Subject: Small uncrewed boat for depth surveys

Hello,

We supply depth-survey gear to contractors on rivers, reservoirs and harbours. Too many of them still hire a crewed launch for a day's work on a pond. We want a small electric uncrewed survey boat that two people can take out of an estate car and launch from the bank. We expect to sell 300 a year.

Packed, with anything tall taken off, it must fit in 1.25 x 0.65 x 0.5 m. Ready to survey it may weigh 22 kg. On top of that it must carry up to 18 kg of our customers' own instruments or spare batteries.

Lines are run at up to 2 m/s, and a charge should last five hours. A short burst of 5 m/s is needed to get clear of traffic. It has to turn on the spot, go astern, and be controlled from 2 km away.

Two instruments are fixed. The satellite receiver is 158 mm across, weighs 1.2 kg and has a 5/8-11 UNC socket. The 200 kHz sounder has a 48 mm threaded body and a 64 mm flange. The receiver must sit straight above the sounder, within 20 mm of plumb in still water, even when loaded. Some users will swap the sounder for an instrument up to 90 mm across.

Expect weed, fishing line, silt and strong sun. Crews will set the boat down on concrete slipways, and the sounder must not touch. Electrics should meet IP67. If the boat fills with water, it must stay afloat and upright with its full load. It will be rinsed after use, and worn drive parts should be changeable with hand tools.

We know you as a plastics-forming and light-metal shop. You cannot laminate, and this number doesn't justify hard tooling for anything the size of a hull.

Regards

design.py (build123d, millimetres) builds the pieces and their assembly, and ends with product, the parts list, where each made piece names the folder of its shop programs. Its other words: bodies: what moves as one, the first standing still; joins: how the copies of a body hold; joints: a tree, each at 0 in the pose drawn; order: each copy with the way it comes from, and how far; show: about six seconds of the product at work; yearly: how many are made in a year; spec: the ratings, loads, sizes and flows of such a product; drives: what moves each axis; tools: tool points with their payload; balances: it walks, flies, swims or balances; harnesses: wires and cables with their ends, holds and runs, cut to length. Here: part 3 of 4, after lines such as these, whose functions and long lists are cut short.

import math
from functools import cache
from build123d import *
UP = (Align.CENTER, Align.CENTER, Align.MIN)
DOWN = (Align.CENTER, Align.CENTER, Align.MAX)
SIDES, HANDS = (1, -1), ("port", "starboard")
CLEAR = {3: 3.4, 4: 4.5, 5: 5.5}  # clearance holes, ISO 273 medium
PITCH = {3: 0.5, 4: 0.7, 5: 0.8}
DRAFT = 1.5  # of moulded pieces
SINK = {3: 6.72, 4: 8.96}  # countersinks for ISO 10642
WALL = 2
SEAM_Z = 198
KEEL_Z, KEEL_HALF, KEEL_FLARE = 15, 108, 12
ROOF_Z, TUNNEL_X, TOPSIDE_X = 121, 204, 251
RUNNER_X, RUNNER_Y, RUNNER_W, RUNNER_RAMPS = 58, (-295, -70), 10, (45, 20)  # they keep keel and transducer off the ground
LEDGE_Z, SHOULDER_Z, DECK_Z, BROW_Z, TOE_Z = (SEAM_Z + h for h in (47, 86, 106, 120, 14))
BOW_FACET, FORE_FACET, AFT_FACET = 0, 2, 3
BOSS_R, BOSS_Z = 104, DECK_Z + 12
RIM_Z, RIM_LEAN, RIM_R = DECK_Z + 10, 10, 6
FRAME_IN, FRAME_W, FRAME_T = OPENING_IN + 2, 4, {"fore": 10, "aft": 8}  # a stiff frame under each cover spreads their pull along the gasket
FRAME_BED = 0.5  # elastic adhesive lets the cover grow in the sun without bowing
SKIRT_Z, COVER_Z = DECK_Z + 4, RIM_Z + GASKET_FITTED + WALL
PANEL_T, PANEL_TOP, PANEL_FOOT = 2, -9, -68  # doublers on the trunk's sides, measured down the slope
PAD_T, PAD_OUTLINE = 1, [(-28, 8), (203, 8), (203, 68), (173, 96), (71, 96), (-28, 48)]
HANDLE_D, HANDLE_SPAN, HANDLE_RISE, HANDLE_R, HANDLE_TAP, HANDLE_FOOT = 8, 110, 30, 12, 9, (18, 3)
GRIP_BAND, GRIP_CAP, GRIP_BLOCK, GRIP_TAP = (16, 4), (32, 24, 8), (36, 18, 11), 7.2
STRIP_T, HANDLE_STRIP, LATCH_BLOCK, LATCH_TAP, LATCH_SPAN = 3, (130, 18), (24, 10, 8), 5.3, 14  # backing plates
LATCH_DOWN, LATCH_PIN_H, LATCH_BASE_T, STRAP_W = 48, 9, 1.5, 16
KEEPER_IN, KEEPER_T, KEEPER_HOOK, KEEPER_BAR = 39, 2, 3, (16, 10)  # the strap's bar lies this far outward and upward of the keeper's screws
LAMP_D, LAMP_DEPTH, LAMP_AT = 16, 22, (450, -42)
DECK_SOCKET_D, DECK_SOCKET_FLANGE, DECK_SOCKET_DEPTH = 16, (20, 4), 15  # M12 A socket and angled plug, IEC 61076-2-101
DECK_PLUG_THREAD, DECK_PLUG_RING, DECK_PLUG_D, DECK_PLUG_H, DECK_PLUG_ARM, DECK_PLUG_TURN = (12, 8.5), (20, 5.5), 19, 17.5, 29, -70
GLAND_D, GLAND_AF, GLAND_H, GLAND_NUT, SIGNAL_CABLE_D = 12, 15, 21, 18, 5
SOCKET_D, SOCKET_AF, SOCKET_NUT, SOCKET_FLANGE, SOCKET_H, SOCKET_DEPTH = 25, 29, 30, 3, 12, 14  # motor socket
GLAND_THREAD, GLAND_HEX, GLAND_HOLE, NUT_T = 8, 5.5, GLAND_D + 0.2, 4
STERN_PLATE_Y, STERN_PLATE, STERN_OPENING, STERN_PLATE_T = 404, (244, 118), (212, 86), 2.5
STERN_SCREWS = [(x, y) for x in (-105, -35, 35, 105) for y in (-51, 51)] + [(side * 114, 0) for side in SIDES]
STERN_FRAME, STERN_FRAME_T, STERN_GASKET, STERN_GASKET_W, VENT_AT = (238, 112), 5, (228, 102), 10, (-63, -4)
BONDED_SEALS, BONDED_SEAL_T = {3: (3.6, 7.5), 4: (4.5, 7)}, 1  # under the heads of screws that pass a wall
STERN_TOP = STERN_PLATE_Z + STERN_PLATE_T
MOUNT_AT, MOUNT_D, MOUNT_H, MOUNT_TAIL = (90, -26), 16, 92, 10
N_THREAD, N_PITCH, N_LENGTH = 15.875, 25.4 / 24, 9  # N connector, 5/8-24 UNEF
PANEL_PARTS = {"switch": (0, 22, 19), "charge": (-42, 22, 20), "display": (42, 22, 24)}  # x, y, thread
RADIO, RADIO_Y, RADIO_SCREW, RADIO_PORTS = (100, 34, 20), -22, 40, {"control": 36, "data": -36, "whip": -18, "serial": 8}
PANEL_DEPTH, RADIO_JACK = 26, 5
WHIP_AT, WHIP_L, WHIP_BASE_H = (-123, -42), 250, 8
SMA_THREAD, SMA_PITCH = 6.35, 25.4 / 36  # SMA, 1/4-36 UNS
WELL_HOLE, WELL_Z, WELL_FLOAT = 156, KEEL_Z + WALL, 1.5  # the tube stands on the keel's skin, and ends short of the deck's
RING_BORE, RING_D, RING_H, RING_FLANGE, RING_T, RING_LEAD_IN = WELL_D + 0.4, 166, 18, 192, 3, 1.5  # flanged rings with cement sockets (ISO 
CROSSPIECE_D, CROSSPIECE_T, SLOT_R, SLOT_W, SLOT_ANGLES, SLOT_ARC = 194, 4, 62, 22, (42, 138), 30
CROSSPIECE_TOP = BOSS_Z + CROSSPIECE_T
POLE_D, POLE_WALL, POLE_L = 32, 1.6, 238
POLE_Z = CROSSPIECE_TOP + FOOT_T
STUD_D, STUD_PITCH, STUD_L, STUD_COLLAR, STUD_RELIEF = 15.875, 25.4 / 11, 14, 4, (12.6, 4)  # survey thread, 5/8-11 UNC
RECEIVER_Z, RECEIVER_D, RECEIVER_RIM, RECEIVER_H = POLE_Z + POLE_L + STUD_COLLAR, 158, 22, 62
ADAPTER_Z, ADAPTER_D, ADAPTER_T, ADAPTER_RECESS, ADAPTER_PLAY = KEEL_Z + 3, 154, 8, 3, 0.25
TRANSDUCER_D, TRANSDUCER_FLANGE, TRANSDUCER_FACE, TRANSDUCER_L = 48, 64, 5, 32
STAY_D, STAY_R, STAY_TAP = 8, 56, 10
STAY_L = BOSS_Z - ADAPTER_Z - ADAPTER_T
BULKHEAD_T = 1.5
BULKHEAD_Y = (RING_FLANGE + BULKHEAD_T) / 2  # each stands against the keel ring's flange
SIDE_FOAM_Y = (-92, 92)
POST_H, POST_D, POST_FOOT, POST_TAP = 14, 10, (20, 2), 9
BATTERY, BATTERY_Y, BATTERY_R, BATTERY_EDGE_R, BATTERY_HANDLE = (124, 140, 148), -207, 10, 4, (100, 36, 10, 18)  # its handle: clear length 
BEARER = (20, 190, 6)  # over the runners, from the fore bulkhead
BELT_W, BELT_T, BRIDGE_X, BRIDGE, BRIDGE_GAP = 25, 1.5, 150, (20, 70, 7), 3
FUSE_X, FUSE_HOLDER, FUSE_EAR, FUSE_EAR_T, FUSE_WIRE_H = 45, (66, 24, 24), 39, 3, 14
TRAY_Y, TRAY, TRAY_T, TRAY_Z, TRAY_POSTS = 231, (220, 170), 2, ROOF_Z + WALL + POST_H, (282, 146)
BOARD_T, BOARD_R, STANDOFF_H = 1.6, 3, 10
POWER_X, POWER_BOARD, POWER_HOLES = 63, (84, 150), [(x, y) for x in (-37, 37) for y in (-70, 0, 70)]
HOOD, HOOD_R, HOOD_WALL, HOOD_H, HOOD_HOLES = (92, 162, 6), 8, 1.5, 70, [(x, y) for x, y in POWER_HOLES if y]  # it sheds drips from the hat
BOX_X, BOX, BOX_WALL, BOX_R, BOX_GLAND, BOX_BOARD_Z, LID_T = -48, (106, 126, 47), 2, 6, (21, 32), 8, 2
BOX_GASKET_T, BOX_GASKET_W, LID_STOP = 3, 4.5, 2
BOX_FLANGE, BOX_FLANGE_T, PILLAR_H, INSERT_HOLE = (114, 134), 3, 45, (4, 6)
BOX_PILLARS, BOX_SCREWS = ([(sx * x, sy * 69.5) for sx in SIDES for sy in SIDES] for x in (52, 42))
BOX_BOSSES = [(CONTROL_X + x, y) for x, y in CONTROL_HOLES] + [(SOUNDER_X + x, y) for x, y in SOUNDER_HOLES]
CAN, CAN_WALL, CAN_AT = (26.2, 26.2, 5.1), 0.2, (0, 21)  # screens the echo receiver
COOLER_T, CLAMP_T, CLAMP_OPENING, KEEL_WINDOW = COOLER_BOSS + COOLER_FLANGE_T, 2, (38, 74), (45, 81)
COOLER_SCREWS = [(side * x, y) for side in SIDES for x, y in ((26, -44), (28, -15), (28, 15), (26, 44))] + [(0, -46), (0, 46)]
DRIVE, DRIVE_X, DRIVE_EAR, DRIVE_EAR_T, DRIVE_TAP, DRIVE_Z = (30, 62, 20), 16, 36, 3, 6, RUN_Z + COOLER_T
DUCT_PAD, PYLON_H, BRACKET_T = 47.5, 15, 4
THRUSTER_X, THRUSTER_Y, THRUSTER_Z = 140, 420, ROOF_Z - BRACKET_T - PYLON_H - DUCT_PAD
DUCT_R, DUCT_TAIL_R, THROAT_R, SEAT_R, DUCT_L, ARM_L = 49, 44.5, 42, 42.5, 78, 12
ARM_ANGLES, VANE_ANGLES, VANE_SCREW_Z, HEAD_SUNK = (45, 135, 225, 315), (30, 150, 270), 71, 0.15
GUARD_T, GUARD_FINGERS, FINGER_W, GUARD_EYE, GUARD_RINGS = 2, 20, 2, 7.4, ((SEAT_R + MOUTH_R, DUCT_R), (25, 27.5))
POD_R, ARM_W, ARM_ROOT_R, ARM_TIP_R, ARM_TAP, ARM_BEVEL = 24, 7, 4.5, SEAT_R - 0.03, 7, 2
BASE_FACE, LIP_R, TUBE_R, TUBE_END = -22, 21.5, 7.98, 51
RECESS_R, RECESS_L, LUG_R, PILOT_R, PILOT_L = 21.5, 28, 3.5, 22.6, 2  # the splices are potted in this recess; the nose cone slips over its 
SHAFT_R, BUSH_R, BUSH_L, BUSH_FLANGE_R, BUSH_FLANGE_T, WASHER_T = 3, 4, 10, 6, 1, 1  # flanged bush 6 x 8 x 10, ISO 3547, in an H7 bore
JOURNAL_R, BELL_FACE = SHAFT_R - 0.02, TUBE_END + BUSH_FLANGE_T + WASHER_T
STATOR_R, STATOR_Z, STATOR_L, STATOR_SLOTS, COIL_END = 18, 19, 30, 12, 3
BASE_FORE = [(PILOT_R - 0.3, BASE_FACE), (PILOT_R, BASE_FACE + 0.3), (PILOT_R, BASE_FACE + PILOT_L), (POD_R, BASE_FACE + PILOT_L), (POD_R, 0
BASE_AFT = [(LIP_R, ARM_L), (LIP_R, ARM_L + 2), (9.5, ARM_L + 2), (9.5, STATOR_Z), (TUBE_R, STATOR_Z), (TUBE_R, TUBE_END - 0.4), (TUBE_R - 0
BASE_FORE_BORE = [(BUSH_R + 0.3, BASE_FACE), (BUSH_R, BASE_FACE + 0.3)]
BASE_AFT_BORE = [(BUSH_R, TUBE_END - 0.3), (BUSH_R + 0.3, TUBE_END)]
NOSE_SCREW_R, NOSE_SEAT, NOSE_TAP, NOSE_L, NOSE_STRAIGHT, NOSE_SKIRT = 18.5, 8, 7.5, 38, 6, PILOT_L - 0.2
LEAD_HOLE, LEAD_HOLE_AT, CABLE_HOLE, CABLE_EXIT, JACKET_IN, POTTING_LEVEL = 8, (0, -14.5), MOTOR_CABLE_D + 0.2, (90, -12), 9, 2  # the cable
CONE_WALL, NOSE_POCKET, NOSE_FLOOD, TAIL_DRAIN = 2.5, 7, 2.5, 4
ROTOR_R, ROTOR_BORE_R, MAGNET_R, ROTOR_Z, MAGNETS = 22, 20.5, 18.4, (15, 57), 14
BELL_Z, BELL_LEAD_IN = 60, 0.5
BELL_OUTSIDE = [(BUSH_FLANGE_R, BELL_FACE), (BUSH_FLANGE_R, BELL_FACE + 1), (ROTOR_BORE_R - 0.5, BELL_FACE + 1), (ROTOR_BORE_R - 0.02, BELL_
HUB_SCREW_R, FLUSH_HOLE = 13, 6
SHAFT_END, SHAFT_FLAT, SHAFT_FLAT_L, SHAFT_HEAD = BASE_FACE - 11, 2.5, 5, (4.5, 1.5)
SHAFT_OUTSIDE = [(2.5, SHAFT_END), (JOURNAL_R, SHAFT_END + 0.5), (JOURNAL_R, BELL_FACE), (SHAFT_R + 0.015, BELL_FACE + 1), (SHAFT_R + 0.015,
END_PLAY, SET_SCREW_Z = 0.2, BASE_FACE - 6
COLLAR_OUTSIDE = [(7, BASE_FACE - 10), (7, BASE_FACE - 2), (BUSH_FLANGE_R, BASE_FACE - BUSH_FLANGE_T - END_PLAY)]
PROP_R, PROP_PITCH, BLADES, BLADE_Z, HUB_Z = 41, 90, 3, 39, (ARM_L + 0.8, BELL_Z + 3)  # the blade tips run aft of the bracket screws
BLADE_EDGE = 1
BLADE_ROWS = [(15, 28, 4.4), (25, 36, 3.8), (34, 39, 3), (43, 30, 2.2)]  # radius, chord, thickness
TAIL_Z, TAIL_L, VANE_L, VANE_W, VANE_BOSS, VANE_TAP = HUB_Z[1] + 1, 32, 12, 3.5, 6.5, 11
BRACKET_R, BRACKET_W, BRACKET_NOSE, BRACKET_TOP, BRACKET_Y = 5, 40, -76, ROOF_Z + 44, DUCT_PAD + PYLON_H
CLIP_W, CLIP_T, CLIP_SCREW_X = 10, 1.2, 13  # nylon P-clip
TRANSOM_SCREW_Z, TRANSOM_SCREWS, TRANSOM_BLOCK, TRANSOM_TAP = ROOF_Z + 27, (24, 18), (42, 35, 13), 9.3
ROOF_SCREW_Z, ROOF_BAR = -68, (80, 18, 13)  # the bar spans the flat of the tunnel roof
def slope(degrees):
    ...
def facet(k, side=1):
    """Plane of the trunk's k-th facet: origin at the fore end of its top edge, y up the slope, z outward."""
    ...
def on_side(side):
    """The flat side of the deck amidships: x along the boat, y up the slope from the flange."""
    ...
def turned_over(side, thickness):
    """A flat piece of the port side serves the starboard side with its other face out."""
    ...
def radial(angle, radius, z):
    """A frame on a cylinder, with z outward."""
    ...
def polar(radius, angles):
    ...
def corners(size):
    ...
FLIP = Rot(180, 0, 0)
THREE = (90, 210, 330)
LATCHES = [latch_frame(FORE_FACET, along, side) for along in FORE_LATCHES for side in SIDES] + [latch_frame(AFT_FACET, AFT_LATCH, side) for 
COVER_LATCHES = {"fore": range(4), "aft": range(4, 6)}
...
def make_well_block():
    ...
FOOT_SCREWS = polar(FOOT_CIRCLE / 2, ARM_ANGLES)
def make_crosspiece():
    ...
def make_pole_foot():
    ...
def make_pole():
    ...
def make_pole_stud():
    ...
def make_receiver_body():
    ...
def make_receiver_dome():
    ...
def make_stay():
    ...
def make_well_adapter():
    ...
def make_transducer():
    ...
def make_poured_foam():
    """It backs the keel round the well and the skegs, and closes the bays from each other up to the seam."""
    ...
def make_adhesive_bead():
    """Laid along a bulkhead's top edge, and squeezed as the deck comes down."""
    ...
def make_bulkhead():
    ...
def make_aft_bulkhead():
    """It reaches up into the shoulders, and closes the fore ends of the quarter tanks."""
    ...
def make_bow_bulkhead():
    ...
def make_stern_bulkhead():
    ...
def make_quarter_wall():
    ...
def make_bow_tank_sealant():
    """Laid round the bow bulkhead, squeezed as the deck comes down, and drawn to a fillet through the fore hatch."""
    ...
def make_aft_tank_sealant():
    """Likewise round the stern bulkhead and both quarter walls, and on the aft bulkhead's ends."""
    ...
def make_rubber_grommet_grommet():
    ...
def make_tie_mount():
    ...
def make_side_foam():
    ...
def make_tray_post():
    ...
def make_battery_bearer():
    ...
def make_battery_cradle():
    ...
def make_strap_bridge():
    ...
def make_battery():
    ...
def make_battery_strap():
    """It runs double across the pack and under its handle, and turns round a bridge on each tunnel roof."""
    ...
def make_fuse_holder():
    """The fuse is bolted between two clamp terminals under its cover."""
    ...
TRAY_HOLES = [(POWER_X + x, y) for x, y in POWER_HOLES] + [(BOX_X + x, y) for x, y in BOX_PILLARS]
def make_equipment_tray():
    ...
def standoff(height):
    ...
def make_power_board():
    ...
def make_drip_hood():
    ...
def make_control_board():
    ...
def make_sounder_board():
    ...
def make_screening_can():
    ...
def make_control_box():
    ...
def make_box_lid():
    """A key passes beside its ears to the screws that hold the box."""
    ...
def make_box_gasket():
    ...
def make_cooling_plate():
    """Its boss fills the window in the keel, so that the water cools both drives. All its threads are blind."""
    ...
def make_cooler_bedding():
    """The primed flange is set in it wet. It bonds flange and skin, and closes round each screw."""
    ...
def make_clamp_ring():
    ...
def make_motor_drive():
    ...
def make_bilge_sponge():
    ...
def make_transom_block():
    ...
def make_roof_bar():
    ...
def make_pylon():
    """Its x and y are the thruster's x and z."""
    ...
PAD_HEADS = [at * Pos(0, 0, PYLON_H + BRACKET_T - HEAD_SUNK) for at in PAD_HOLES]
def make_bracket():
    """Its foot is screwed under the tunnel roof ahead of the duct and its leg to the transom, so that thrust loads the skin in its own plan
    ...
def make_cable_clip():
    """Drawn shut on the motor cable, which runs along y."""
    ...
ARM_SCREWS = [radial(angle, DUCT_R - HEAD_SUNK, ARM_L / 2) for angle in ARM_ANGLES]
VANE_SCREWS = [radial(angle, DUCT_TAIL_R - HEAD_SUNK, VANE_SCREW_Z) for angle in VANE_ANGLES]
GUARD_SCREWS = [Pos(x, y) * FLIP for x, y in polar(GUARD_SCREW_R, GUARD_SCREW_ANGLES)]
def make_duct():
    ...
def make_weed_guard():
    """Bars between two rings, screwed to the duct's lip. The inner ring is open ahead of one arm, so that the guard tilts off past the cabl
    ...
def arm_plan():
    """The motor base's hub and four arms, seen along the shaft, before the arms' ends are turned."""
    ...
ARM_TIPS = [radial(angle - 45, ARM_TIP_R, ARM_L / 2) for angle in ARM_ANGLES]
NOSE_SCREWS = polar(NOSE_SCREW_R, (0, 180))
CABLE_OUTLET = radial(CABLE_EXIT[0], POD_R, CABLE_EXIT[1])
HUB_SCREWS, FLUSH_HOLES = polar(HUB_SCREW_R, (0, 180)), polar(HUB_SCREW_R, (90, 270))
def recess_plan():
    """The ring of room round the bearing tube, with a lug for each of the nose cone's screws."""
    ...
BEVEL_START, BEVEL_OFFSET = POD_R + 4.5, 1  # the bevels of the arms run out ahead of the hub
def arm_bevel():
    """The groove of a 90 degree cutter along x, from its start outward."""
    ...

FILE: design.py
def make_motor_base():
    """Its tube runs on through the potting, so that collar and bushes stay free to be changed."""
    with BuildPart() as base:
        add(revolved(BASE_FORE + BASE_AFT + (BASE_FORE_BORE + BASE_AFT_BORE)[::-1]))
        extrude(arm_plan(), TUBE_END, both=True, mode=Mode.INTERSECT)
        with PolarLocations(BEVEL_START, len(ARM_ANGLES)), GridLocations(0, ARM_W + 2 * BEVEL_OFFSET, 1, 2):
            add(arm_bevel(), mode=Mode.SUBTRACT)  # leading edges
        extrude(up(BASE_FACE) * recess_plan(), RECESS_L, mode=Mode.SUBTRACT)
        with Locations(ARM_TIPS):
            Hole(1.5, ARM_TAP)
        with Locations([Pos(x, y, BASE_FACE) * FLIP for x, y in NOSE_SCREWS]):
            Hole(1.5, NOSE_TAP)
        with Locations(LEAD_HOLE_AT):
            Hole(LEAD_HOLE / 2)  # for the three phase leads
        with Locations(CABLE_OUTLET):
            Hole(CABLE_HOLE / 2, JACKET_IN)
    return base.part


def make_stator():
    with BuildPart() as stator:
        with BuildSketch(Plane.XY.offset(STATOR_Z)):
            Circle(STATOR_R)
            Circle(STATOR_R - 1.4, mode=Mode.SUBTRACT)
            with PolarLocations(STATOR_R, STATOR_SLOTS, 180 / STATOR_SLOTS):
                Rectangle(5, 1.6, mode=Mode.SUBTRACT)
            Circle(10.5)
            Circle(8, mode=Mode.SUBTRACT)
        extrude(amount=STATOR_L)
        with Locations((0, 0, STATOR_Z + STATOR_L / 2)):
            with PolarLocations(13.4, STATOR_SLOTS):
                Box(6.8, 5, STATOR_L + 2 * COIL_END)  # a coil on each tooth
    return stator.part


def make_rotor():
    with BuildPart() as rotor:
        with BuildSketch(Plane.XY.offset(STATOR_Z)):
            Circle(ROTOR_BORE_R + 0.5)
            Circle(MAGNET_R, mode=Mode.SUBTRACT)
            with PolarLocations(ROTOR_BORE_R, MAGNETS):
                Rectangle(6, 1.6, mode=Mode.SUBTRACT)
        extrude(amount=STATOR_L)
        with Locations((0, 0, ROTOR_Z[0])):
            add(tube(2 * ROTOR_R, ROTOR_R - ROTOR_BORE_R, ROTOR_Z[1] - ROTOR_Z[0]))
    return rotor.part


def make_rotor_bell():
    with BuildPart() as bell:
        add(revolved(on_axis(BELL_OUTSIDE)))
        with Locations((0, 0, BELL_Z)):
            CounterSinkHole(SHAFT_R, SHAFT_R + BELL_LEAD_IN, counter_sink_angle=90)
        with Locations(HUB_SCREWS):
            Hole(1.5, 2 * BELL_Z)
        with Locations(FLUSH_HOLES):
            Hole(FLUSH_HOLE / 2, 2 * BELL_Z)
    return bell.part


def make_shaft():
    with BuildPart() as shaft:
        add(revolved(on_axis(SHAFT_OUTSIDE)))
        with Locations((SHAFT_FLAT + 1, 0, SET_SCREW_Z)):
            Box(2, 2 * SHAFT_R, SHAFT_FLAT_L, mode=Mode.SUBTRACT)  # seat of the collar's set screw
    return shaft.part


def make_collar():
    with BuildPart() as collar:
        add(revolved(on_axis(COLLAR_OUTSIDE)))
        with Locations((0, 0, SET_SCREW_Z)):
            Hole(SHAFT_R)
        with Locations(radial(0, 0, SET_SCREW_Z)):
            Cylinder(1.5, 10, align=UP, mode=Mode.SUBTRACT)
    return collar.part


def make_thrust_washer():
    return tube(2 * BUSH_FLANGE_R, BUSH_FLANGE_R - SHAFT_R, WASHER_T)


def make_bush():
    """Water lubricates it. Its flange stands on z = 0, and takes the thrust."""
    with BuildPart() as bush:
        Cylinder(BUSH_R, BUSH_L - BUSH_FLANGE_T, align=DOWN)
        chamfer(bush.edges().sort_by(Axis.Z)[0], 0.3)
        Cylinder(BUSH_FLANGE_R, BUSH_FLANGE_T, align=UP)
        Hole(SHAFT_R)
    return bush.part


def blade():
    """One right-hand blade along x, with the same pitch at each radius."""
    with BuildPart() as body:
        for radius, chord, thickness in BLADE_ROWS:
            with BuildSketch(Plane((radius, 0, BLADE_Z), x_dir=(0, 2 * math.pi * radius, PROP_PITCH), z_dir=(1, 0, 0))):
                with BuildLine():
                    for side in SIDES:  # alike on both faces, to push astern too
                        face = ThreePointArc((side * chord / 2, side * BLADE_EDGE / 2), (0, side * thickness / 2), (-side * chord / 2, side * BLADE_EDGE / 2))
                        Line(face @ 1, (-side * chord / 2, -side * BLADE_EDGE / 2))
                make_face()
        loft()
        Cylinder(PROP_R, BELL_Z, align=UP, rotation=(0, 0, 180), mode=Mode.INTERSECT)
    return body.part


def make_starboard_propeller():
    with BuildPart() as propeller:
        with Locations((0, 0, HUB_Z[0])):
            Cylinder(POD_R, HUB_Z[1] - HUB_Z[0], align=UP, rotation=(0, 0, 180 / BLADES))
        with PolarLocations(0, BLADES):
            add(blade())
        Cylinder(ROTOR_R + 0.15, BELL_Z, align=UP, mode=Mode.SUBTRACT)
        with Locations((0, 0, BELL_Z)):
            Hole(SHAFT_HEAD[0] + 0.15, 10)
            with Locations(FLUSH_HOLES):
                Hole(FLUSH_HOLE / 2, 10)
        with Locations([(x, y, HUB_Z[1]) for x, y in HUB_SCREWS]):
            CounterSinkHole(CLEAR[3] / 2, SINK[3] / 2, 5, counter_sink_angle=90)
    return propeller.part


def make_port_propeller():
    with BuildPart() as propeller:
        mirror(make_starboard_propeller(), about=Plane.XZ)
    return propeller.part


def ogive(radius, straight, length, tip):
    """A drafted cylinder on z = 0 that runs out in an arc to a round tip."""
    neck = radius - straight * slope(DRAFT)
    with BuildPart() as body:
        with BuildSketch(Plane.XZ):
            with BuildLine():
                Polyline((-neck, straight), (-radius, 0), (radius, 0), (neck, straight))
                for side in SIDES:
                    TangentArc((side * neck, straight), (0, length), tangent=(-side * slope(DRAFT), 1))
            make_face()
            fillet(vertices().sort_by(Axis.Y)[-1], tip)
            split(bisect_by=Plane.YZ)
        revolve(axis=Axis.Z)
    return body.part


def nose_body(inset):
    """All that lies within the nose cone's outer or inner skin, with a pocket for each screw's head."""
    with BuildPart() as body:
        add(ogive(POD_R - inset, NOSE_STRAIGHT, NOSE_L - inset, 14 - inset), rotation=(180, 0, 45))
        with BuildSketch(Plane.XY.offset(inset - NOSE_SEAT)):
            for x, y in NOSE_SCREWS:
                SlotCenterPoint((2 * x, y), (x, y), NOSE_POCKET + 2 * inset)
        extrude(amount=-NOSE_L, taper=-DRAFT, mode=Mode.SUBTRACT)
    return body.part


NOSE_BOSSES = [Pos(x, y, -NOSE_SKIRT) for x, y in NOSE_SCREWS]  # they bear on the motor base's lugs


def nose_screw_holes():
    with BuildPart() as holes:
        with Locations(NOSE_BOSSES):
            Cone(CLEAR[3] / 2, CLEAR[3] / 2 + 0.1, NOSE_SEAT - NOSE_SKIRT, align=DOWN)
    return holes.part


def nose_moulding():
    with BuildPart() as nose:
        add(nose_body(0))
        add(nose_body(CONE_WALL), mode=Mode.SUBTRACT)
        with Locations(NOSE_BOSSES):
            Cone(LUG_R + 0.3, LUG_R + 0.2, NOSE_SEAT - NOSE_SKIRT - 1, align=DOWN)
        Cone(PILOT_R + 0.1, PILOT_R + 0.15, NOSE_SKIRT, align=DOWN, mode=Mode.SUBTRACT)
        add(nose_screw_holes(), mode=Mode.SUBTRACT)
    return nose.part


def make_nose_cone():
    """A flooded fairing. Two screws take it off, and the collar's set screw then lies open."""
    with BuildPart() as nose:
        add(nose_moulding())
        Hole(NOSE_FLOOD / 2)  # lets water to the fore bush
    return nose.part


def make_potting():
    """Poured into the open recess with the duct on its tail, once a bead of glue stops the holes round cable and leads. It buries the splices and the end of the jacket."""
    with BuildPart() as resin:
        extrude(up(BASE_FACE + POTTING_LEVEL) * recess_plan(), RECESS_L - POTTING_LEVEL)
    return resin.part


VANE_TIPS = [radial(angle, THROAT_R - 0.05, VANE_SCREW_Z) for angle in VANE_ANGLES]


def tail_moulding():
    """It is widest in the plane of its three vanes, where the mould parts."""
    skirt = VANE_SCREW_Z - TAIL_Z
    with BuildPart() as tail:
        with BuildSketch(*VANE_SCREWS):
            Ellipse(VANE_L / 2, VANE_W / 2)
        extrude(amount=POD_R / 2 - DUCT_TAIL_R)
        with Locations(VANE_SCREWS):
            Cylinder(VANE_BOSS / 2, DUCT_TAIL_R - THROAT_R + VANE_TAP + 3, align=DOWN)
        tip = THROAT_R - 0.05
        add(revolved(on_axis([(tip - skirt * slope(1), TAIL_Z), (tip, VANE_SCREW_Z), (tip - skirt * slope(1), VANE_SCREW_Z + skirt)])), mode=Mode.INTERSECT)
        with Locations((0, 0, VANE_SCREW_Z)):
            add(ogive(POD_R, 1, TAIL_L, 6))
            Cone(POD_R - skirt * slope(1), POD_R, skirt, align=DOWN)
        with Locations((0, 0, TAIL_Z)):
            add(ogive(POD_R - CONE_WALL, skirt + 1, skirt + TAIL_L - CONE_WALL, 6 - CONE_WALL), mode=Mode.SUBTRACT)
    return tail.part


def make_tail_cone():
    with BuildPart() as tail:
        add(tail_moulding())
        Cylinder(TAIL_DRAIN / 2, 4 * DUCT_L, mode=Mode.SUBTRACT)  # the flushing water leaves here
        with Locations(VANE_TIPS):
            Hole(1.5, VANE_TAP)
    return tail.part


# Standard fasteners


def screw(d, length, head, socket):
    """A socket screw from its head's profile; socket is (across flats, depth)."""
    with BuildPart() as body:
        add(revolved(on_axis([(0.38 * d, -length), (d / 2, 0.12 * d - length), *head])))
        with BuildSketch(Plane.XY.offset(head[-1][1])):
            RegularPolygon(socket[0] / 2, 6, major_radius=False)
        extrude(amount=-socket[1], mode=Mode.SUBTRACT)
    return body.part


@cache
def button_screw(d, length):
    """ISO 7380"""
    return screw(d, length, [(d / 2, 0), (0.95 * d, 0), (0.95 * d, 0.08 * d), (0.86 * d, 0.22 * d), (0.65 * d, 0.43 * d), (0.42 * d, 0.55 * d)], ((d + 1) / 2, 0.33 * d))


@cache
def sunk_screw(d, length):
    """ISO 10642"""
    return screw(d, length, [(d / 2, -0.62 * d), (1.12 * d, 0)], ((d + 1) / 2, 0.44 * d))


def make_set_screw():
    """ISO 4026 M3 x 4"""
    return screw(3, 4, [(1.5, 0)], (1.5, 1.5))


def make_lock_nut():
    """ISO 10511 M3"""
    with BuildPart() as nut:
        with BuildSketch():
            RegularPolygon(2.75, 6, major_radius=False)
        extrude(amount=2.4)
        Cylinder(2.5, 4, align=UP)
        Hole(1.5)
    return nut.part


def bonded_seal(d):
    bore, outside = BONDED_SEALS[d]
    return tube(outside, (outside - bore) / 2, BONDED_SEAL_T)

def make_insert():
    return revolved([(1.5, -4), (2, -4), (2, 0), (1.5, 0)])


def each(places, *inner):
    """Every combination of places, each given within the one before."""
    for group in inner:
        places = [a * (b if isinstance(b, Location) else Pos(*b)) for a in places for b in group]
    return places


def up(z):
    return Pos(0, 0, z)


TRAY_AT = Pos(0, TRAY_Y, TRAY_Z)
LID_AT = BOX_AT * up(BOX[2] + LID_STOP)

if __name__ == "__main__":
    # fmt: off
    assembly = Compound(children=[
        Location() * make_hull(),  # Hull-1
        *[Plane.YZ.offset(side * RUNNER_X - RUNNER_W / 2).location * make_keel_runner() for side in SIDES],  # Keel runner
        Location() * make_deck(),  # Deck-1
        up(SEAM_Z) * make_fender(),  # Fender-1
        Location() * make_fore_cover(),  # Fore cover-1
        Location() * make_aft_cover(),  # Aft cover-1
        up(RIM_Z) * make_fore_gasket(),  # Fore gasket-1
        up(RIM_Z) * make_aft_gasket(),  # Aft gasket-1
        *[facet(FORE_FACET, side).location * turned_over(side, PANEL_T) * make_fore_doubler() for side in SIDES],  # Fore doubler
        *[facet(AFT_FACET, side).location * turned_over(side, PANEL_T) * make_aft_doubler() for side in SIDES],  # Aft doubler
        *[on_side(side) * turned_over(side, PAD_T) * make_side_pad() for side in SIDES],  # Side pad
        *[HANDLE * at * make_handle_foot() for at in HANDLE_HOLES],  # Handle foot
        HANDLE * up(HANDLE_FOOT[1]) * make_handle(),  # Handle-1
        HANDLE * up(-WALL - STRIP_T) * make_handle_backing(),  # Handle backing-1
        *[HANDLE * at * up(-WALL - STRIP_T) * FLIP * bonded_seal(4) for at in HANDLE_HOLES],  # Bonded seal M4
        *[HANDLE * at * up(-WALL - STRIP_T - BONDED_SEAL_T) * FLIP * button_screw(4, 16) for at in HANDLE_HOLES],  # Handle screw, nylon patch
        *[at * make_side_handle() for at in GRIPS],  # Side handle
        *[at * make_handle_cap() for at in GRIP_CAPS],  # Handle cap
        *[at * up(-WALL) * make_handle_block() for at in GRIP_CAPS],  # Handle block
        *[at * up(GRIP_CAP[2]) * button_screw(4, 16) for at in each(GRIP_CAPS, LATCH_HOLES)],  # Handle screw, nylon patch
        *[at * make_latch_base() for at in LATCH_BASES],  # Latch base
        *[at * make_latch_keeper() for at in KEEPERS],  # Latch keeper
        *[at * make_latch_strap() for at in LATCHES],  # Latch strap
        *[at * up(-PANEL_T - WALL) * make_latch_backing() for at in LATCH_BASES],  # Latch backing
        up(COVER_Z - WALL - FRAME_BED) * frame_bedding("fore"),  # Fore frame bedding-1
        up(COVER_Z - WALL - FRAME_BED - FRAME_T["fore"]) * make_fore_cover_frame(),  # Fore cover frame-1
        up(COVER_Z - WALL - FRAME_BED) * frame_bedding("aft"),  # Aft frame bedding-1
        up(COVER_Z - WALL - FRAME_BED - FRAME_T["aft"]) * make_aft_cover_frame(),  # Aft cover frame-1
        *[at * up(LATCH_BASE_T) * button_screw(3, 10) for at in each(LATCH_BASES, LATCH_HOLES)],  # Latch base screw, nylon patch
        *[at * up(KEEPER_T) * button_screw(3, 8) for at in each(KEEPERS, LATCH_HOLES)],  # Latch keeper screw, nylon patch
        LAMPS[0] * make_navigation_light(),  # Port light-1
        LAMPS[1] * make_navigation_light(),  # Starboard light-1
        *[at * up(-PANEL_T - WALL) * locknut(LAMP_D, 19) for at in LAMPS],  # Locknut M16

        STERN * up(DECK_Z - STERN_TOP - WALL - STERN_FRAME_T) * make_stern_frame(),  # Stern frame-1
        STERN * up(DECK_Z - STERN_TOP) * make_stern_gasket(),  # Stern gasket-1
        STERN * up(-STERN_PLATE_T) * make_stern_plate(),  # Stern plate-1
        *[at * bonded_seal(4) for at in each([STERN], STERN_SCREWS)],  # Bonded seal M4
        *[at * up(BONDED_SEAL_T) * button_screw(4, 12) for at in each([STERN], STERN_SCREWS)],  # Stern plate screw, nylon patch
        *[at * make_antenna_mount() for at in MOUNTS],  # Antenna mount
        *[at * up(-STERN_PLATE_T) * locknut(MOUNT_D, 19) for at in MOUNTS],  # Locknut M16
        MOUNTS[0] * up(MOUNT_H) * make_control_antenna(),  # Control antenna-1
        MOUNTS[1] * up(MOUNT_H) * make_data_antenna(),  # Data antenna-1
        WHIP * make_whip_socket(),  # Whip socket-1
        WHIP * up(-WALL) * locknut(SMA_THREAD, 11),  # Whip nut-1
        WHIP * up(WHIP_BASE_H) * make_whip_antenna(),  # Whip antenna-1
        *[at * make_motor_socket() for at in MOTOR_SOCKETS],  # Motor socket
        *[at * make_motor_plug() for at in MOTOR_SOCKETS],  # Motor plug
        *[at * up(-STERN_PLATE_T) * locknut(SOCKET_D, SOCKET_NUT) for at in MOTOR_SOCKETS],  # Locknut M25
        PANEL_AT["charge"] * up(-STERN_PLATE_T) * locknut(PANEL_PARTS["charge"][2], 26),  # Locknut M20-1
        PANEL_AT["switch"] * make_main_switch(),  # Main switch-1
        PANEL_AT["switch"] * up(-STERN_PLATE_T) * locknut(PANEL_PARTS["switch"][2], 22),  # Switch nut-1
        PANEL_AT["charge"] * make_charge_socket(),  # Charge socket-1
        PANEL_AT["display"] * make_voltage_display(),  # Voltage display-1
        PANEL_AT["display"] * up(-STERN_PLATE_T) * locknut(PANEL_PARTS["display"][2], 28),  # Display nut-1
        RADIO_AT * make_radio(),  # Radio-1
        *[at * bonded_seal(3) for at in RADIO_SCREWS],  # Bonded seal M3
        *[at * up(BONDED_SEAL_T) * button_screw(3, 8) for at in RADIO_SCREWS],  # Radio screw, thread lock

        up(WELL_Z) * make_well_tube(),  # Well tube-1
        up(WELL_Z) * make_keel_ring(),  # Keel ring-1
        up(BOSS_Z - WALL) * Rot(0, 180, 0) * make_deck_ring(),  # Deck ring-1
        *[at * up(-WALL - RING_T) * make_well_block() for at in WELL_SCREWS],  # Well block
        up(BOSS_Z) * make_crosspiece(),  # Crosspiece-1
        *[at * up(CROSSPIECE_T) * button_screw(5, 16) for at in WELL_SCREWS],  # Crosspiece screw, nylon patch
        up(CROSSPIECE_TOP) * make_pole_foot(),  # Pole foot-1
        *[Pos(x, y, BOSS_Z) * FLIP * button_screw(5, 12) for x, y in FOOT_SCREWS],  # Pole screw, thread lock
        up(POLE_Z) * make_pole(),  # Pole-1
        up(POLE_Z + POLE_L) * make_pole_stud(),  # Pole stud-1
        up(RECEIVER_Z) * make_receiver_body(),  # Receiver body-1
        up(RECEIVER_Z) * make_receiver_dome(),  # Receiver dome-1
        *[Pos(x, y, BOSS_Z - STAY_L) * make_stay() for x, y in polar(STAY_R, THREE)],  # Stay
        *[Pos(x, y, CROSSPIECE_TOP) * button_screw(4, 12) for x, y in polar(STAY_R, THREE)],  # Stay screw, thread lock
        up(ADAPTER_Z) * make_well_adapter(),  # Well adapter-1
        *[Pos(x, y, ADAPTER_Z) * FLIP * button_screw(4, 16) for x, y in polar(STAY_R, THREE)],  # Adapter screw, thread lock
        up(ADAPTER_Z + ADAPTER_RECESS) * make_transducer(),  # Transducer-1
        up(ADAPTER_Z + ADAPTER_T) * FLIP * locknut(TRANSDUCER_D, 60, 10),  # Transducer nut-1
        DECK_SOCKET_AT * make_transducer_socket(),  # Transducer socket-1
        DECK_SOCKET_AT * up(-WALL) * locknut(DECK_SOCKET_D, 19),  # Socket nut-1
        DECK_PLUG_AT * make_transducer_plug(),  # Transducer plug-1
        *[at * make_gland() for at in [DECK_GLAND_AT, *each([BOX_AT], BOX_GLANDS)]],  # Gland M12
        DECK_GLAND_AT * up(-WALL) * locknut(GLAND_D, GLAND_NUT),  # Locknut M12-1
        *[at * up(-BOX_WALL) * locknut(GLAND_D, GLAND_NUT) for at in each([BOX_AT], BOX_GLANDS)],  # Locknut M12
        VENT * make_vent(),  # Vent-1
        VENT * up(-STERN_PLATE_T) * locknut(GLAND_D, GLAND_NUT),  # Locknut M12-6

        BULKHEADS[0] * make_bulkhead(),  # Bulkhead-1
        BULKHEADS[1] * make_aft_bulkhead(),  # Aft bulkhead-1
        TANK_FACES["bow"].location * up(-BULKHEAD_T) * make_bow_bulkhead(),  # Bow bulkhead-1
        TANK_FACES["stern"].location * up(-BULKHEAD_T) * make_stern_bulkhead(),  # Stern bulkhead-1
        *[at * make_quarter_wall() for at in QUARTER_WALLS],  # Quarter wall
        Location() * make_bow_tank_sealant(),  # Bow tank sealant-1
        Location() * make_aft_tank_sealant(),  # Aft tank sealant-1
        *[at * make_vent() for at in TANK_VENTS],  # Vent
        *[at * up(-BULKHEAD_T) * locknut(GLAND_D, GLAND_NUT) for at in TANK_VENTS],  # Locknut M12
        *[at * up(BULKHEAD_T / 2) * make_adhesive_bead() for at in BULKHEADS],  # Adhesive bead
        *[at * Pos(0, 0, BULKHEAD_T / 2) * make_rubber_grommet_grommet() for at in GROMMETS],  # Grommet
        *[at * make_tie_mount() for _, at in TIE_MOUNTS.values()],  # Tie mount
        Location() * make_poured_foam(),  # Poured foam-1
        *[Pos(0, sum(SIDE_FOAM_Y) / 2) * Rot(90, 90 - 90 * side, 0) * make_side_foam() for side in SIDES],  # Side foam
        *[at * up(-WALL) * make_transom_block() for at in TRANSOM_PADS],  # Transom block
        *[Pos(side * THRUSTER_X, THRUSTER_Y + ROOF_SCREW_Z, ROOF_Z + WALL) * FLIP * make_roof_bar() for side in SIDES],  # Roof bar
        *[at * up(-POST_H) * make_tray_post() for at in each([TRAY_AT], corners(TRAY_POSTS))],  # Tray post
        *[Pos(side * RUNNER_X, -BULKHEAD_Y - (BULKHEAD_T + BEARER[1]) / 2, KEEL_Z + WALL) * make_battery_bearer() for side in SIDES],  # Battery bearer
        BATTERY_AT * make_battery_cradle(),  # Battery cradle-1
        *[Pos(side * BRIDGE_X, BATTERY_Y, ROOF_Z + WALL) * make_strap_bridge() for side in SIDES],  # Strap bridge
        BATTERY_AT * make_battery(),  # Battery-1
        Pos(0, BATTERY_Y) * make_battery_strap(),  # Battery strap-1
        FUSE_AT * make_fuse_holder(),  # Fuse holder-1
        *[at * up(FUSE_EAR_T) * button_screw(3, 10) for at in each([FUSE_AT], FUSE_SCREWS)],  # Fuse holder screw
        *[at * up(-BULKHEAD_T) * FLIP * make_lock_nut() for at in each([FUSE_AT], FUSE_SCREWS)],  # Fuse holder nut
        TRAY_AT * make_equipment_tray(),  # Equipment tray-1
        *[at * up(TRAY_T) * button_screw(4, 8) for at in each([TRAY_AT], corners(TRAY_POSTS))],  # Tray screw, thread lock
        *[at * up(-STANDOFF_H) * standoff(STANDOFF_H) for at in each([POWER_AT], POWER_HOLES)],  # Standoff
        *[TRAY_AT * Pos(BOX_X + x, y, TRAY_T) * standoff(PILLAR_H) for x, y in BOX_PILLARS],  # Long standoff
        *[at * FLIP * make_lock_nut() for at in each([TRAY_AT], TRAY_HOLES)],  # Standoff nut
        POWER_AT * make_power_board(),  # Power board-1
        CONTROL_AT * make_control_board(),  # Control board-1
        SOUNDER_AT * make_sounder_board(),  # Sounder board-1
        SOUNDER_AT * Pos(*CAN_AT, BOARD_T) * make_screening_can(),  # Screening can-1
        *[at * up(BOARD_T) * button_screw(3, 6) for at in each([POWER_AT], [p for p in POWER_HOLES if p not in HOOD_HOLES]) + each([BOX_AT * up(BOX_BOARD_Z)], BOX_BOSSES)],  # Board screw, nylon patch
        *[at * up(-HOOD_H) * standoff(HOOD_H) for at in each([HOOD_AT], HOOD_HOLES)],  # Hood standoff
        HOOD_AT * FLIP * make_drip_hood(),  # Drip hood-1
        *[at * up(HOOD_WALL) * button_screw(3, 6) for at in each([HOOD_AT], HOOD_HOLES)],  # Hood screw, nylon patch
        BOX_AT * make_control_box(),  # Control box-1
        *[at * make_insert() for at in each([BOX_AT * up(BOX_BOARD_Z)], BOX_BOSSES) + each([LID_AT], BOX_SCREWS)],  # Insert
        *[at * up(BOX[2]) * button_screw(3, 8) for at in each([BOX_AT], BOX_PILLARS)],  # Box screw, nylon patch
        BOX_AT * up(BOX[2]) * make_box_gasket(),  # Box gasket-1
        LID_AT * make_box_lid(),  # Box lid-1
        *[at * up(LID_T) * button_screw(3, 6) for at in each([LID_AT], BOX_SCREWS)],  # Lid screw, nylon patch
        COOLER_AT * make_cooling_plate(),  # Cooling plate-1
        COOLER_AT * up(WALL) * make_cooler_bedding(),  # Cooler bedding-1
        COOLER_AT * up(-CLAMP_T) * make_clamp_ring(),  # Clamp ring-1
        *[at * up(-CLAMP_T) * FLIP * button_screw(3, 10) for at in each([COOLER_AT], COOLER_SCREWS)],  # Cooler screw, nylon patch
        *[at * make_motor_drive() for at in DRIVES],  # Speed controller
        *[at * Pos(0, end * DRIVE_EAR, DRIVE_EAR_T) * button_screw(3, 8) for at in DRIVES for end in SIDES],  # Controller screw, thread lock
        SPONGE_AT * make_bilge_sponge(),  # Bilge sponge-1

        *[at * Pos(0, BRACKET_Y) * Rot(90, 0, 0) * make_pylon() for at in THRUSTERS],  # Pylon
        *[at * make_bracket() for at in THRUSTERS],  # Thruster bracket
        *[at * up(BRACKET_T) * button_screw(5, 14) for at in each(TRANSOM_PADS, corners(TRANSOM_SCREWS))],  # Transom screw, nylon patch
        *[at * up(BRACKET_T) * button_screw(5, 14) for at in each(THRUSTERS, ROOF_HOLES)],  # Roof screw, nylon patch
        *[at * make_duct() for at in THRUSTERS],  # Duct
        *[at * sunk_screw(4, 25) for at in each(THRUSTERS, PAD_HEADS)],  # Bracket screw, thread lock
        *[at * make_cable_clip() for at in CLIPS],  # Cable clip
        *[at * Pos(CLIP_SCREW_X, 0, 2 * CLIP_T) * button_screw(4, 6) for at in CLIPS],  # Clip screw, thread lock
        *[at * up(-GUARD_T) * make_weed_guard() for at in PODS],  # Weed guard
        *[at * up(GUARD_T) * button_screw(3, 8) for at in each(THRUSTERS, GUARD_SCREWS)],  # Guard screw, thread lock
        *[at * make_tail_cone() for at in THRUSTERS],  # Tail cone
        *[at * sunk_screw(3, 12) for at in each(THRUSTERS, ARM_SCREWS + VANE_SCREWS)],  # Duct screw, thread lock
        *[at * make_motor_base() for at in PODS],  # Motor base
        *[at * make_nose_cone() for at in NOSES],  # Nose cone
        *[at * make_potting() for at in PODS],  # Potting
        *[at * up(-NOSE_SEAT) * FLIP * button_screw(3, 12) for at in each(NOSES, NOSE_SCREWS)],  # Nose screw, thread lock
        *[at * make_stator() for at in PODS],  # Motor stator
        *[at * make_bush() for at in each(PODS, [up(BASE_FACE) * FLIP, up(TUBE_END)])],  # Bush
        *[at * up(BELL_FACE - WASHER_T) * make_thrust_washer() for at in PODS],  # Thrust washer
        *[at * make_rotor() for at in PODS],  # Motor rotor
        *[at * make_rotor_bell() for at in PODS],  # Rotor bell
        *[at * make_shaft() for at in PODS],  # Shaft
        *[at * make_collar() for at in PODS],  # Collar
        *[at * radial(0, SHAFT_FLAT + 4, SET_SCREW_Z) * make_set_screw() for at in PODS],  # Set screw, thread lock
        PODS[0] * make_port_propeller(),  # Port propeller-1
        PODS[1] * make_starboard_propeller(),  # Starboard propeller-1
        *[at * up(HUB_Z[1]) * sunk_screw(3, 8) for at in each(PODS, HUB_SCREWS)],  # Hub screw, thread lock
    ])
    # fmt: on


# The product

ALU, SHEET_ALU, STAINLESS, EPDM = "aluminium 6061-T6", "aluminium 5052-H32", "stainless steel 316", "rubber EPDM"
LIME, CHARCOAL, BLACK, ANODISED = "#b9dc4b plastic", "#23272d plastic", "black plastic", "anodised aluminium"


def made(name, material, finish, *threads):
    return name, {"folder": name.lower().replace(" ", "_"), "material": material, "finish": finish} | ({"threads": list(threads)} if threads else {})


def bought(name, what, material, finish, grams, *threads):
    return name, {"bought": what, "material": material, "finish": finish, "grams": grams} | ({"threads": list(threads)} if threads else {})


def thread(male, d, pitch, z0, z1, x=0):
    return {"male": male, "d": d, "pitch": pitch, "from": [x, 0, z0], "to": [x, 0, z1]}


def nut(name, d, pitch, material, grams, thickness=NUT_T):
    return bought(name, f"panel locknut {d} x {pitch:.2g}, {material}", material, BLACK if material == "PA6" else "nickel", grams, thread(False, d, pitch, 0, -thickness))


IN_PLASTIC = ("Handle", "Latch base", "Latch keeper", "Stern plate", "Crosspiece", "Transom", "Roof", "Cooler", "Box", "Lid", "Board", "Hood")


def locked(name):
    """Liquid thread lock would crack ASA and PC-ABS, so screws in or through them have a nylon patch."""
    return f"{name} screw, " + ("nylon patch" if name in IN_PLASTIC else "thread lock")


SCREWS = {
    "ISO7380 M3x6": ["Board", "Lid", "Hood"],
    "ISO7380 M3x8": ["Latch keeper", "Radio", "Box", "Controller", "Guard"],
    "ISO7380 M3x10": ["Latch base", "Cooler"],
    "ISO7380 M3x12": ["Nose"],
    "ISO7380 M4x6": ["Clip"],
    "ISO7380 M4x8": ["Tray"],
    "ISO7380 M4x12": ["Stern plate", "Stay"],
    "ISO7380 M4x16": ["Handle", "Adapter"],
    "ISO7380 M5x12": ["Pole"],
    "ISO7380 M5x14": ["Transom", "Roof"],  # set in jointing compound, which keeps the water out of their threads
    "ISO7380 M5x16": ["Crosspiece"],
    "ISO10642 M3x8": ["Hub"],
    "ISO10642 M3x12": ["Duct"],
    "ISO10642 M4x25": ["Bracket"],
    "ISO4026 M3x4": ["Set"],
}
MOTOR = "frameless brushless outrunner motor 3630, 12 slots, 14 poles, 230 KV, 29.6 V, 850 W, epoxy coated, sensorless"
RECEIVER = "GNSS RTK receiver 158 mm with compass and its own cell, IP67"
PIECES = [
    made("Hull", "ASA", BLACK),
    made("Deck", "ASA", LIME),
    *(made(name, "ASA", CHARCOAL) for name in ("Fore cover", "Aft cover", "Fore doubler", "Aft doubler")),
    *(made(name, "foam", "black foam") for name in ("Fore gasket", "Aft gasket")),
    made("Side foam", "foam", "white foam"),
    made("Bilge sponge", "foam", "yellow foam"),
    *(made(name, EPDM, "black rubber") for name in ("Side pad", "Stern gasket", "Box gasket")),
    *(made(name, "ABS", "grey plastic") for name in ("Bulkhead", "Aft bulkhead", "Bow bulkhead", "Stern bulkhead", "Quarter wall", "Well tube", "Keel ring", "Deck ring", "Battery bearer", "Battery cradle", "Strap bridge")),
    made("Keel runner", "ASA", BLACK),
    made("Drip hood", "ABS V0", "grey plastic"),
    made("Well adapter", "acetal (POM)", BLACK),
    *(made(name, "PA12", BLACK) for name in ("Port propeller", "Starboard propeller")),
    *(made(name, "PA6-GF30", BLACK) for name in ("Nose cone", "Tail cone")),
    made("Control box", "PC-ABS V0", "light grey plastic"),
    *(made(name, SHEET_ALU, "aluminium") for name in ("Handle backing", "Stern frame", "Equipment tray", "Box lid")),
    made("Stern plate", SHEET_ALU, "#23272d paint"),
    *(made(name, SHEET_ALU, ANODISED) for name in ("Crosspiece", "Thruster bracket", "Weed guard", "Clamp ring")),
    made("Pole", "aluminium 6063-T6", "#e6b822 paint"),
    made("Pole stud", ALU, ANODISED, thread(True, STUD_D, STUD_PITCH, STUD_COLLAR + STUD_RELIEF[1], STUD_COLLAR + STUD_L)),
    *(made(name, ALU, ANODISED) for name in ("Pole foot", "Stay", "Cooling plate", "Duct", "Motor base", "Rotor bell", "Pylon", "Transom block", "Roof bar", "Well block", "Handle block", "Latch backing", "Fore cover frame", "Aft cover frame")),
    made("Tray post", ALU, "aluminium"),
    made("Handle", STAINLESS, "black paint"),
    *(made(name, STAINLESS, "stainless steel") for name in ("Handle foot", "Shaft", "Collar")),
    *(made(name, "FR4", "green") for name in ("Power board", "Control board", "Sounder board")),
    bought("Fender", "sponge EPDM edge fender profile 24 x 15 for a 4 mm flange, 2.9 m", EPDM, "black rubber", 420),
    bought("Latch base", "anchor bracket for a rubber draw latch, stainless", STAINLESS, "stainless steel", 11),
    bought("Latch strap", "rubber T-handle draw latch strap, 62 mm free, 83 mm hooked, 69 N", EPDM, "black rubber", 13),
    bought("Latch keeper", "keeper for a rubber draw latch", "PA6-GF30", BLACK, 2.5),
    bought("Side handle", "rubber strap handle with steel core and ribbed grip, 135 mm centres", EPDM, "black rubber", 50),
    bought("Handle cap", "end cap for a 16 mm strap handle", "PA6-GF30", BLACK, 5),
    bought("Poured foam", "two-part closed-cell polyurethane buoyancy foam, 32 kg/m3, poured in place", "foam", "yellow foam", 330),
    bought("Potting", "two-part polyurethane potting resin, poured in place", "resin", BLACK, 35),
    *(bought(name, "gap-filling elastic polyurethane adhesive, from the cartridge", "TPU", "white plastic", 2.5) for name in ("Adhesive bead", "Fore frame bedding", "Aft frame bedding")),
    *(bought(name, "marine polyurethane adhesive sealant for use under water, from the cartridge", "TPU", BLACK, grams) for name, grams in (("Cooler bedding", 7), ("Bow tank sealant", 25), ("Aft tank sealant", 60))),
    *(bought(f"{side} light", f"LED navigation lamp 16 mm, {colour}, 12 V 0.3 W, IP67", "PC", f"dark {colour} plastic", 9, thread(True, LAMP_D, 1, 0, -LAMP_DEPTH)) for side, colour in (("Port", "red"), ("Starboard", "green"))),
    bought("Antenna mount", "sprung antenna base, stainless, N socket to SMA jack, with O-ring", STAINLESS, "stainless steel", 115, thread(True, MOUNT_D, 1, 0, -MOUNT_TAIL), thread(True, N_THREAD, N_PITCH, MOUNT_H, MOUNT_H + N_LENGTH)),
    *(bought(f"{name} antenna", f"glass-fibre rod antenna {band} GHz, N plug", "glass fibre", "#30383c plastic", grams, thread(False, N_THREAD, N_PITCH, 0, N_LENGTH + 1)) for name, band, grams in (("Control", 2.4, 120), ("Data", 5.8, 110))),
    bought("Whip socket", "SMA bulkhead feed-through with deck flange and O-ring", "brass", "nickel", 14, thread(True, SMA_THREAD, SMA_PITCH, 0, -MOUNT_TAIL), thread(True, SMA_THREAD, SMA_PITCH, WHIP_BASE_H, WHIP_BASE_H + 6)),
    bought("Whip antenna", "cellular whip antenna 250 mm, SMA plug", "ABS", "#30383c plastic", 28, thread(False, SMA_THREAD, SMA_PITCH, 0, 7)),

    bought("Radio", "radio link unit 2.4 GHz, 5.8 GHz and 4G, three SMA aerial sockets, 12 V 6 W", "aluminium", "blue paint", 110, *(thread(False, 3, PITCH[3], 0, -7, side * RADIO_SCREW) for side in SIDES)),
    bought("Main switch", "panel push button 19 mm, latching, 36 V 5 A, IP67", STAINLESS, "stainless steel", 25, thread(True, PANEL_PARTS["switch"][2], 1, 0, -PANEL_DEPTH)),
    bought("Charge socket", "two-pole charge socket M20 with cap, 36 V 10 A, IP68", "PA6", BLACK, 18, thread(True, PANEL_PARTS["charge"][2], 1.5, 0, -PANEL_DEPTH)),
    bought("Voltage display", "round panel voltmeter 24 mm, 5 to 48 V, IP67", "PC", BLACK, 16, thread(True, PANEL_PARTS["display"][2], 1.5, 0, -PANEL_DEPTH)),
    bought("Gland M12", "cable gland M12 x 1.5 with sealing ring, nylon, IP68", "PA6", BLACK, 4, thread(True, GLAND_D, 1.5, 0, -GLAND_THREAD)),
    bought("Motor socket", "three-pole panel socket M25 x 1.5 with sealing ring, 50 A, nylon, IP68", "PA6", BLACK, 24, thread(True, SOCKET_D, 1.5, 0, -SOCKET_DEPTH), thread(True, SOCKET_D, 1.5, SOCKET_FLANGE, SOCKET_H)),
    bought("Motor plug", "three-pole angled cable plug with coupling ring and conduit mouth, 50 A, nylon, IP68", "PA6", BLACK, 42, thread(False, SOCKET_D, 1.5, SOCKET_FLANGE + 1, SOCKET_H)),
    bought("Transducer socket", "panel socket M12 A, 4 poles, with sealing ring and potted screened lead, 250 V 4 A, IP67", "brass", "nickel", 20, thread(True, DECK_SOCKET_D, 1.5, 0, -DECK_SOCKET_DEPTH), thread(False, DECK_PLUG_THREAD[0], 1, DECK_SOCKET_FLANGE[1], DECK_SOCKET_FLANGE[1] - DECK_PLUG_THREAD[1] - 0.5)),
    bought("Transducer plug", "angled cable plug M12 A, 4 poles, 250 V 4 A, IP67", "PA6", BLACK, 23, thread(True, DECK_PLUG_THREAD[0], 1, 0, -DECK_PLUG_THREAD[1])),
    bought("Vent", "screw-in membrane vent M12 x 1.5 with O-ring, IP67", "PA6", BLACK, 2, thread(True, GLAND_D, 1.5, 0, -10)),
    *(bought(f"Bonded seal M{d}", f"bonded seal M{d}, {bore} x {outside} x {BONDED_SEAL_T}, stainless and nitrile", STAINLESS, "stainless steel", 0.2) for d, (bore, outside) in BONDED_SEALS.items()),
    nut("Locknut M12", 12, 1.5, "PA6", 0.7),
    nut("Locknut M16", 16, 1, "brass", 3.8),
    nut("Locknut M20", 20, 1.5, "PA6", 1.3),
    nut("Locknut M25", SOCKET_D, 1.5, "PA6", 1.8),
    nut("Socket nut", DECK_SOCKET_D, 1.5, "brass", 3.8),
    nut("Switch nut", PANEL_PARTS["switch"][2], 1, "brass", 4.6),
    nut("Display nut", PANEL_PARTS["display"][2], 1.5, "PA6", 1),
    nut("Whip nut", SMA_THREAD, SMA_PITCH, "brass", 2.5),
    nut("Transducer nut", TRANSDUCER_D, 2, "PA6", 15, 10),
    bought("Receiver body", RECEIVER, "aluminium", "#7d8484 paint", 750, thread(False, STUD_D, STUD_PITCH, 0, STUD_L + 2)),
    bought("Receiver dome", RECEIVER, "ASA", "white plastic", 450),
    bought("Transducer", "through-hull echo sounder transducer 200 kHz, 8 degrees, potted, with cable", "PVC", "dark grey plastic", 150, thread(True, TRANSDUCER_D, 2, 0, TRANSDUCER_L - 12)),
    bought("Grommet", "rubber grommet for a 25 mm hole, 25 x 19, 1.5 mm panel", EPDM, "black rubber", 2.5),
    bought("Tie mount", "self-adhesive cable tie mount 19 x 19, nylon", "PA6", "white plastic", 0.8),
    bought("Cable clip", "nylon P-clip 10 mm, 10 wide, M4, black", "PA6", BLACK, 0.8),
    bought("Battery", "lithium-ion battery pack 8S 29.6 V 31.5 Ah, cased, with carrying handle, protection board and thermistor", "ABS", "#1f5fae plastic", 4500),
    bought("Battery strap", "webbing strap 25 mm with cam buckle", "fabric", "black fabric", 28),
    bought("Fuse holder", "covered MIDI fuse holder with clamp terminals for 16 mm2 and a bolted fuse, 70 A 58 V", "PA6", BLACK, 55),
    bought("Screening can", "board-level screening can 26.2 x 26.2 x 5.1, tin-plated steel", "steel DC01", "nickel", 2),
    bought("Hood standoff", f"hexagon standoff M3 x {HOOD_H}, male-female, 5.5 across flats, aluminium", "aluminium", "aluminium", 5, thread(True, 3, PITCH[3], 0, -6), thread(False, 3, PITCH[3], HOOD_H, HOOD_H - 6)),
    *(bought(name, f"hexagon standoff M3 x {h}, male-female, 5.5 across flats, brass", "brass", "nickel", grams, thread(True, 3, PITCH[3], 0, -6), thread(False, 3, PITCH[3], h, h - 6)) for name, h, grams in (("Standoff", STANDOFF_H, 2.2), ("Long standoff", PILLAR_H, 10))),
    bought("Speed controller", "brushless speed controller 8S 60 A, reversible, sensorless, with programmable current limits, potted", "aluminium", "red paint", 90),
    bought("Motor stator", MOTOR, "electrical steel M270-35A", "copper", 150),
    bought("Motor rotor", MOTOR, "stainless steel 430", "nickel", 112),
    bought("Bush", "flanged plain bush 6 x 8 x 10, filled polymer for running under water", "PPS-GF40", BLACK, 0.4),
    bought("Thrust washer", "ground shim washer DIN 988 6 x 12 x 1, stainless", STAINLESS, "stainless steel", 0.7),
    *((name, {"bought": size, "material": STAINLESS, "finish": "stainless steel"}) for name, size in (("Standoff nut", "ISO10511 M3"), ("Fuse holder nut", "ISO10511 M3"), ("Fuse holder screw", "ISO7380 M3x10"))),
    ("Insert", {"bought": "INSERT M3x4"}),
    *((locked(name), {"bought": size, "material": STAINLESS, "finish": "stainless steel"}) for size, names in SCREWS.items() for name in names),
]


def copies(name, count, first=1):
    return [f"{name}-{n}" for n in range(first, first + count)]


def nth(name, count, k):
    """The k-th set of so many copies."""
    return copies(name, count, k * count + 1)


def joined(names, to, how):
    return [[name, to, how] for name in names]


def way(place, sign=1):
    """A frame's z direction."""
    return [round(sign * v, 5) for v in place.z_axis.direction]


def put(names, direction=(0, 0, 1), travel=30):
    return {"put": [names] if isinstance(names, str) else names, "from": list(direction), "travel": travel}


ABOVE, BELOW, AHEAD, ASTERN = (0, 0, 1), (0, 0, -1), (0, -1, 0), (0, 1, 0)
MIDDLE_BULKHEADS, TANK_WALLS = ["Bulkhead-1", "Aft bulkhead-1"], ["Bow bulkhead-1", "Stern bulkhead-1", *copies("Quarter wall", 2)]
JOINS = [  # plastic is bonded to plastic with methacrylate, and to metal with elastic polyurethane; waxed screws locate the tapped blocks while it cures
    *joined(["Deck-1", "Fender-1", "Well tube-1", "Keel ring-1", "Poured foam-1", *MIDDLE_BULKHEADS, *TANK_WALLS, *copies("Tray post", 4)], "Hull-1", "glue"),
    *(join for name in ("Keel runner", "Transom block", "Roof bar", "Battery bearer", "Strap bridge") for join in joined(copies(name, 2), "Hull-1", "glue")),
    *joined(["Fender-1", "Deck ring-1", "Stern frame-1", *copies("Adhesive bead", 2), "Handle backing-1", *copies("Handle block", 4), *copies("Latch backing", 6)], "Deck-1", "glue"),
    *joined([*copies("Fore doubler", 2), *copies("Aft doubler", 2), *copies("Side pad", 2), *copies("Handle foot", 2)], "Deck-1", "glue"),
    *joined(["Keel ring-1", "Deck ring-1"], "Well tube-1", "glue"),
    *joined(copies("Well block", 3), "Deck ring-1", "glue"),
    *joined([*MIDDLE_BULKHEADS, *copies("Side foam", 2)], "Poured foam-1", "glue"),
    *([f"Adhesive bead-{n}", name, "glue"] for n, name in enumerate(MIDDLE_BULKHEADS, 1)),
    *joined(["Hull-1", "Deck-1", "Poured foam-1", TANK_WALLS[0]], "Bow tank sealant-1", "glue"),
    *joined(["Hull-1", "Deck-1", "Poured foam-1", "Aft bulkhead-1", *TANK_WALLS[1:]], "Aft tank sealant-1", "glue"),
    *([f"Locknut M12-{n}", name, "glue"] for n, name in enumerate(TANK_WALLS, 7)),  # so that the vents unscrew from the bays
    *(join for to in ("Battery cradle-1", "Bulkhead-1") for join in joined(copies("Battery bearer", 2), to, "glue")),
    ["Fore gasket-1", "Fore cover-1", "glue"],
    *joined(["Fore cover-1", "Fore cover frame-1"], "Fore frame bedding-1", "glue"),
    ["Aft gasket-1", "Aft cover-1", "glue"],
    *joined(["Aft cover-1", "Aft cover frame-1"], "Aft frame bedding-1", "glue"),
    *joined(["Pole foot-1", "Pole stud-1"], "Pole-1", "glue"),
    *joined(copies("Insert", 12), "Control box-1", "press"),  # knurled, and melted in with a hot iron
    *joined(["Hull-1", "Cooling plate-1"], "Cooler bedding-1", "glue"),
    ["Box gasket-1", "Control box-1", "glue"],
    ["Screening can-1", "Sounder board-1", "solder"],
    *(["Battery strap-1", to, "tie"] for to in copies("Strap bridge", 2)),  # drawn tight over the pack by its cam buckle
    *([f"{hand.title()} light-1", f"Aft doubler-{n}", "glue"] for n, hand in enumerate(HANDS, 1)),  # bedded in marine sealant
    ["Bilge sponge-1", "Hull-1", "rests"],
    *([f"Tie mount-{n}", on, "glue"] for n, (on, _) in enumerate(TIE_MOUNTS.values(), 1)),
    *([f"{a}-{n}", f"{b}-{n}", how] for n in (1, 2) for a, b, how in (("Motor stator", "Motor base", "glue"), ("Motor rotor", "Rotor bell", "glue"), ("Thrust washer", "Rotor bell", "glue"), ("Potting", "Motor base", "glue"), ("Shaft", "Rotor bell", "press"))),
    *(join for k in (0, 1) for join in joined(nth("Bush", 2, k), f"Motor base-{k + 1}", "press")),
]


def thruster_steps(k):
    n, hand = k + 1, HANDS[k]
    duct_screws = [put(name, way(at), 16) for name, at in zip(nth(locked("Duct"), 7, k), each([THRUSTERS[k]], ARM_SCREWS + VANE_SCREWS))]
    return [
        {"put": [f"Motor base-{n}"]},
        *(put(f"Bush-{m}", direction, 15) for m, direction in ((2 * n - 1, AHEAD), (2 * n, ASTERN))),
        put(f"Motor stator-{n}", ASTERN, 45),
        put(f"Duct-{n}", ASTERN, 70),
        *duct_screws[:4],
        put(f"Weed guard-{n}", AHEAD, 30),
        put(nth(locked("Guard"), 4, k), AHEAD, 35),
        {"put": [f"Potting-{n}"], "in_place": "poured"},
        {"group": f"{hand} rotor", "steps": [{"put": [f"Rotor bell-{n}"]}, put(f"Shaft-{n}", ASTERN, 100), put(f"Thrust washer-{n}", AHEAD, 100), put(f"Motor rotor-{n}", AHEAD, 100)]},
        put(f"@{hand} rotor", ASTERN, 120),
        put(f"Collar-{n}", AHEAD, 20),
        put(f"{locked('Set')}-{n}", way(PODS[k] * radial(0, 0, 0)), 8),
        put(f"{hand.title()} propeller-1", ASTERN, 70),
        put(nth(locked("Hub"), 2, k), ASTERN, 30),
        put(f"Tail cone-{n}", ASTERN, 20),
        *duct_screws[4:],
        put(f"Nose cone-{n}", AHEAD, 20),
        put(nth(locked("Nose"), 2, k), AHEAD, 45),
        put(f"Pylon-{n}", ABOVE, 10),
        put(f"Thruster bracket-{n}", ABOVE, 10),
        put(nth(locked("Bracket"), 4, k), ABOVE, 30),
        put(f"Cable clip-{n}", ASTERN, 40),
        {"put": [f"{locked('Clip')}-{n}"], "path": [[0, 0, -12], [0, 50, 0]]},
    ]


def latch_steps(part, at, k):
    return [put(f"{part}-{k + 1}", way(at), 15), put(nth(locked(part), 2, k), way(at), 25)]


def grip_steps(k, at):
    return [put(nth("Handle block", 2, k), way(at, -1), 20), *(put(names, way(at), 20) for names in (f"Side handle-{k + 1}", nth("Handle cap", 2, k), copies(locked("Handle"), 4, 3 + 4 * k)))]


def cover_steps(which):
    name = which.title()
    return [{"put": [f"{name} cover-1"]}, {"put": [f"{name} frame bedding-1"], "in_place": "poured"}, put([f"{name} gasket-1", f"{name} cover frame-1"], BELOW, 15), *(step for k in COVER_LATCHES[which] for step in latch_steps("Latch keeper", KEEPERS[k], k))]
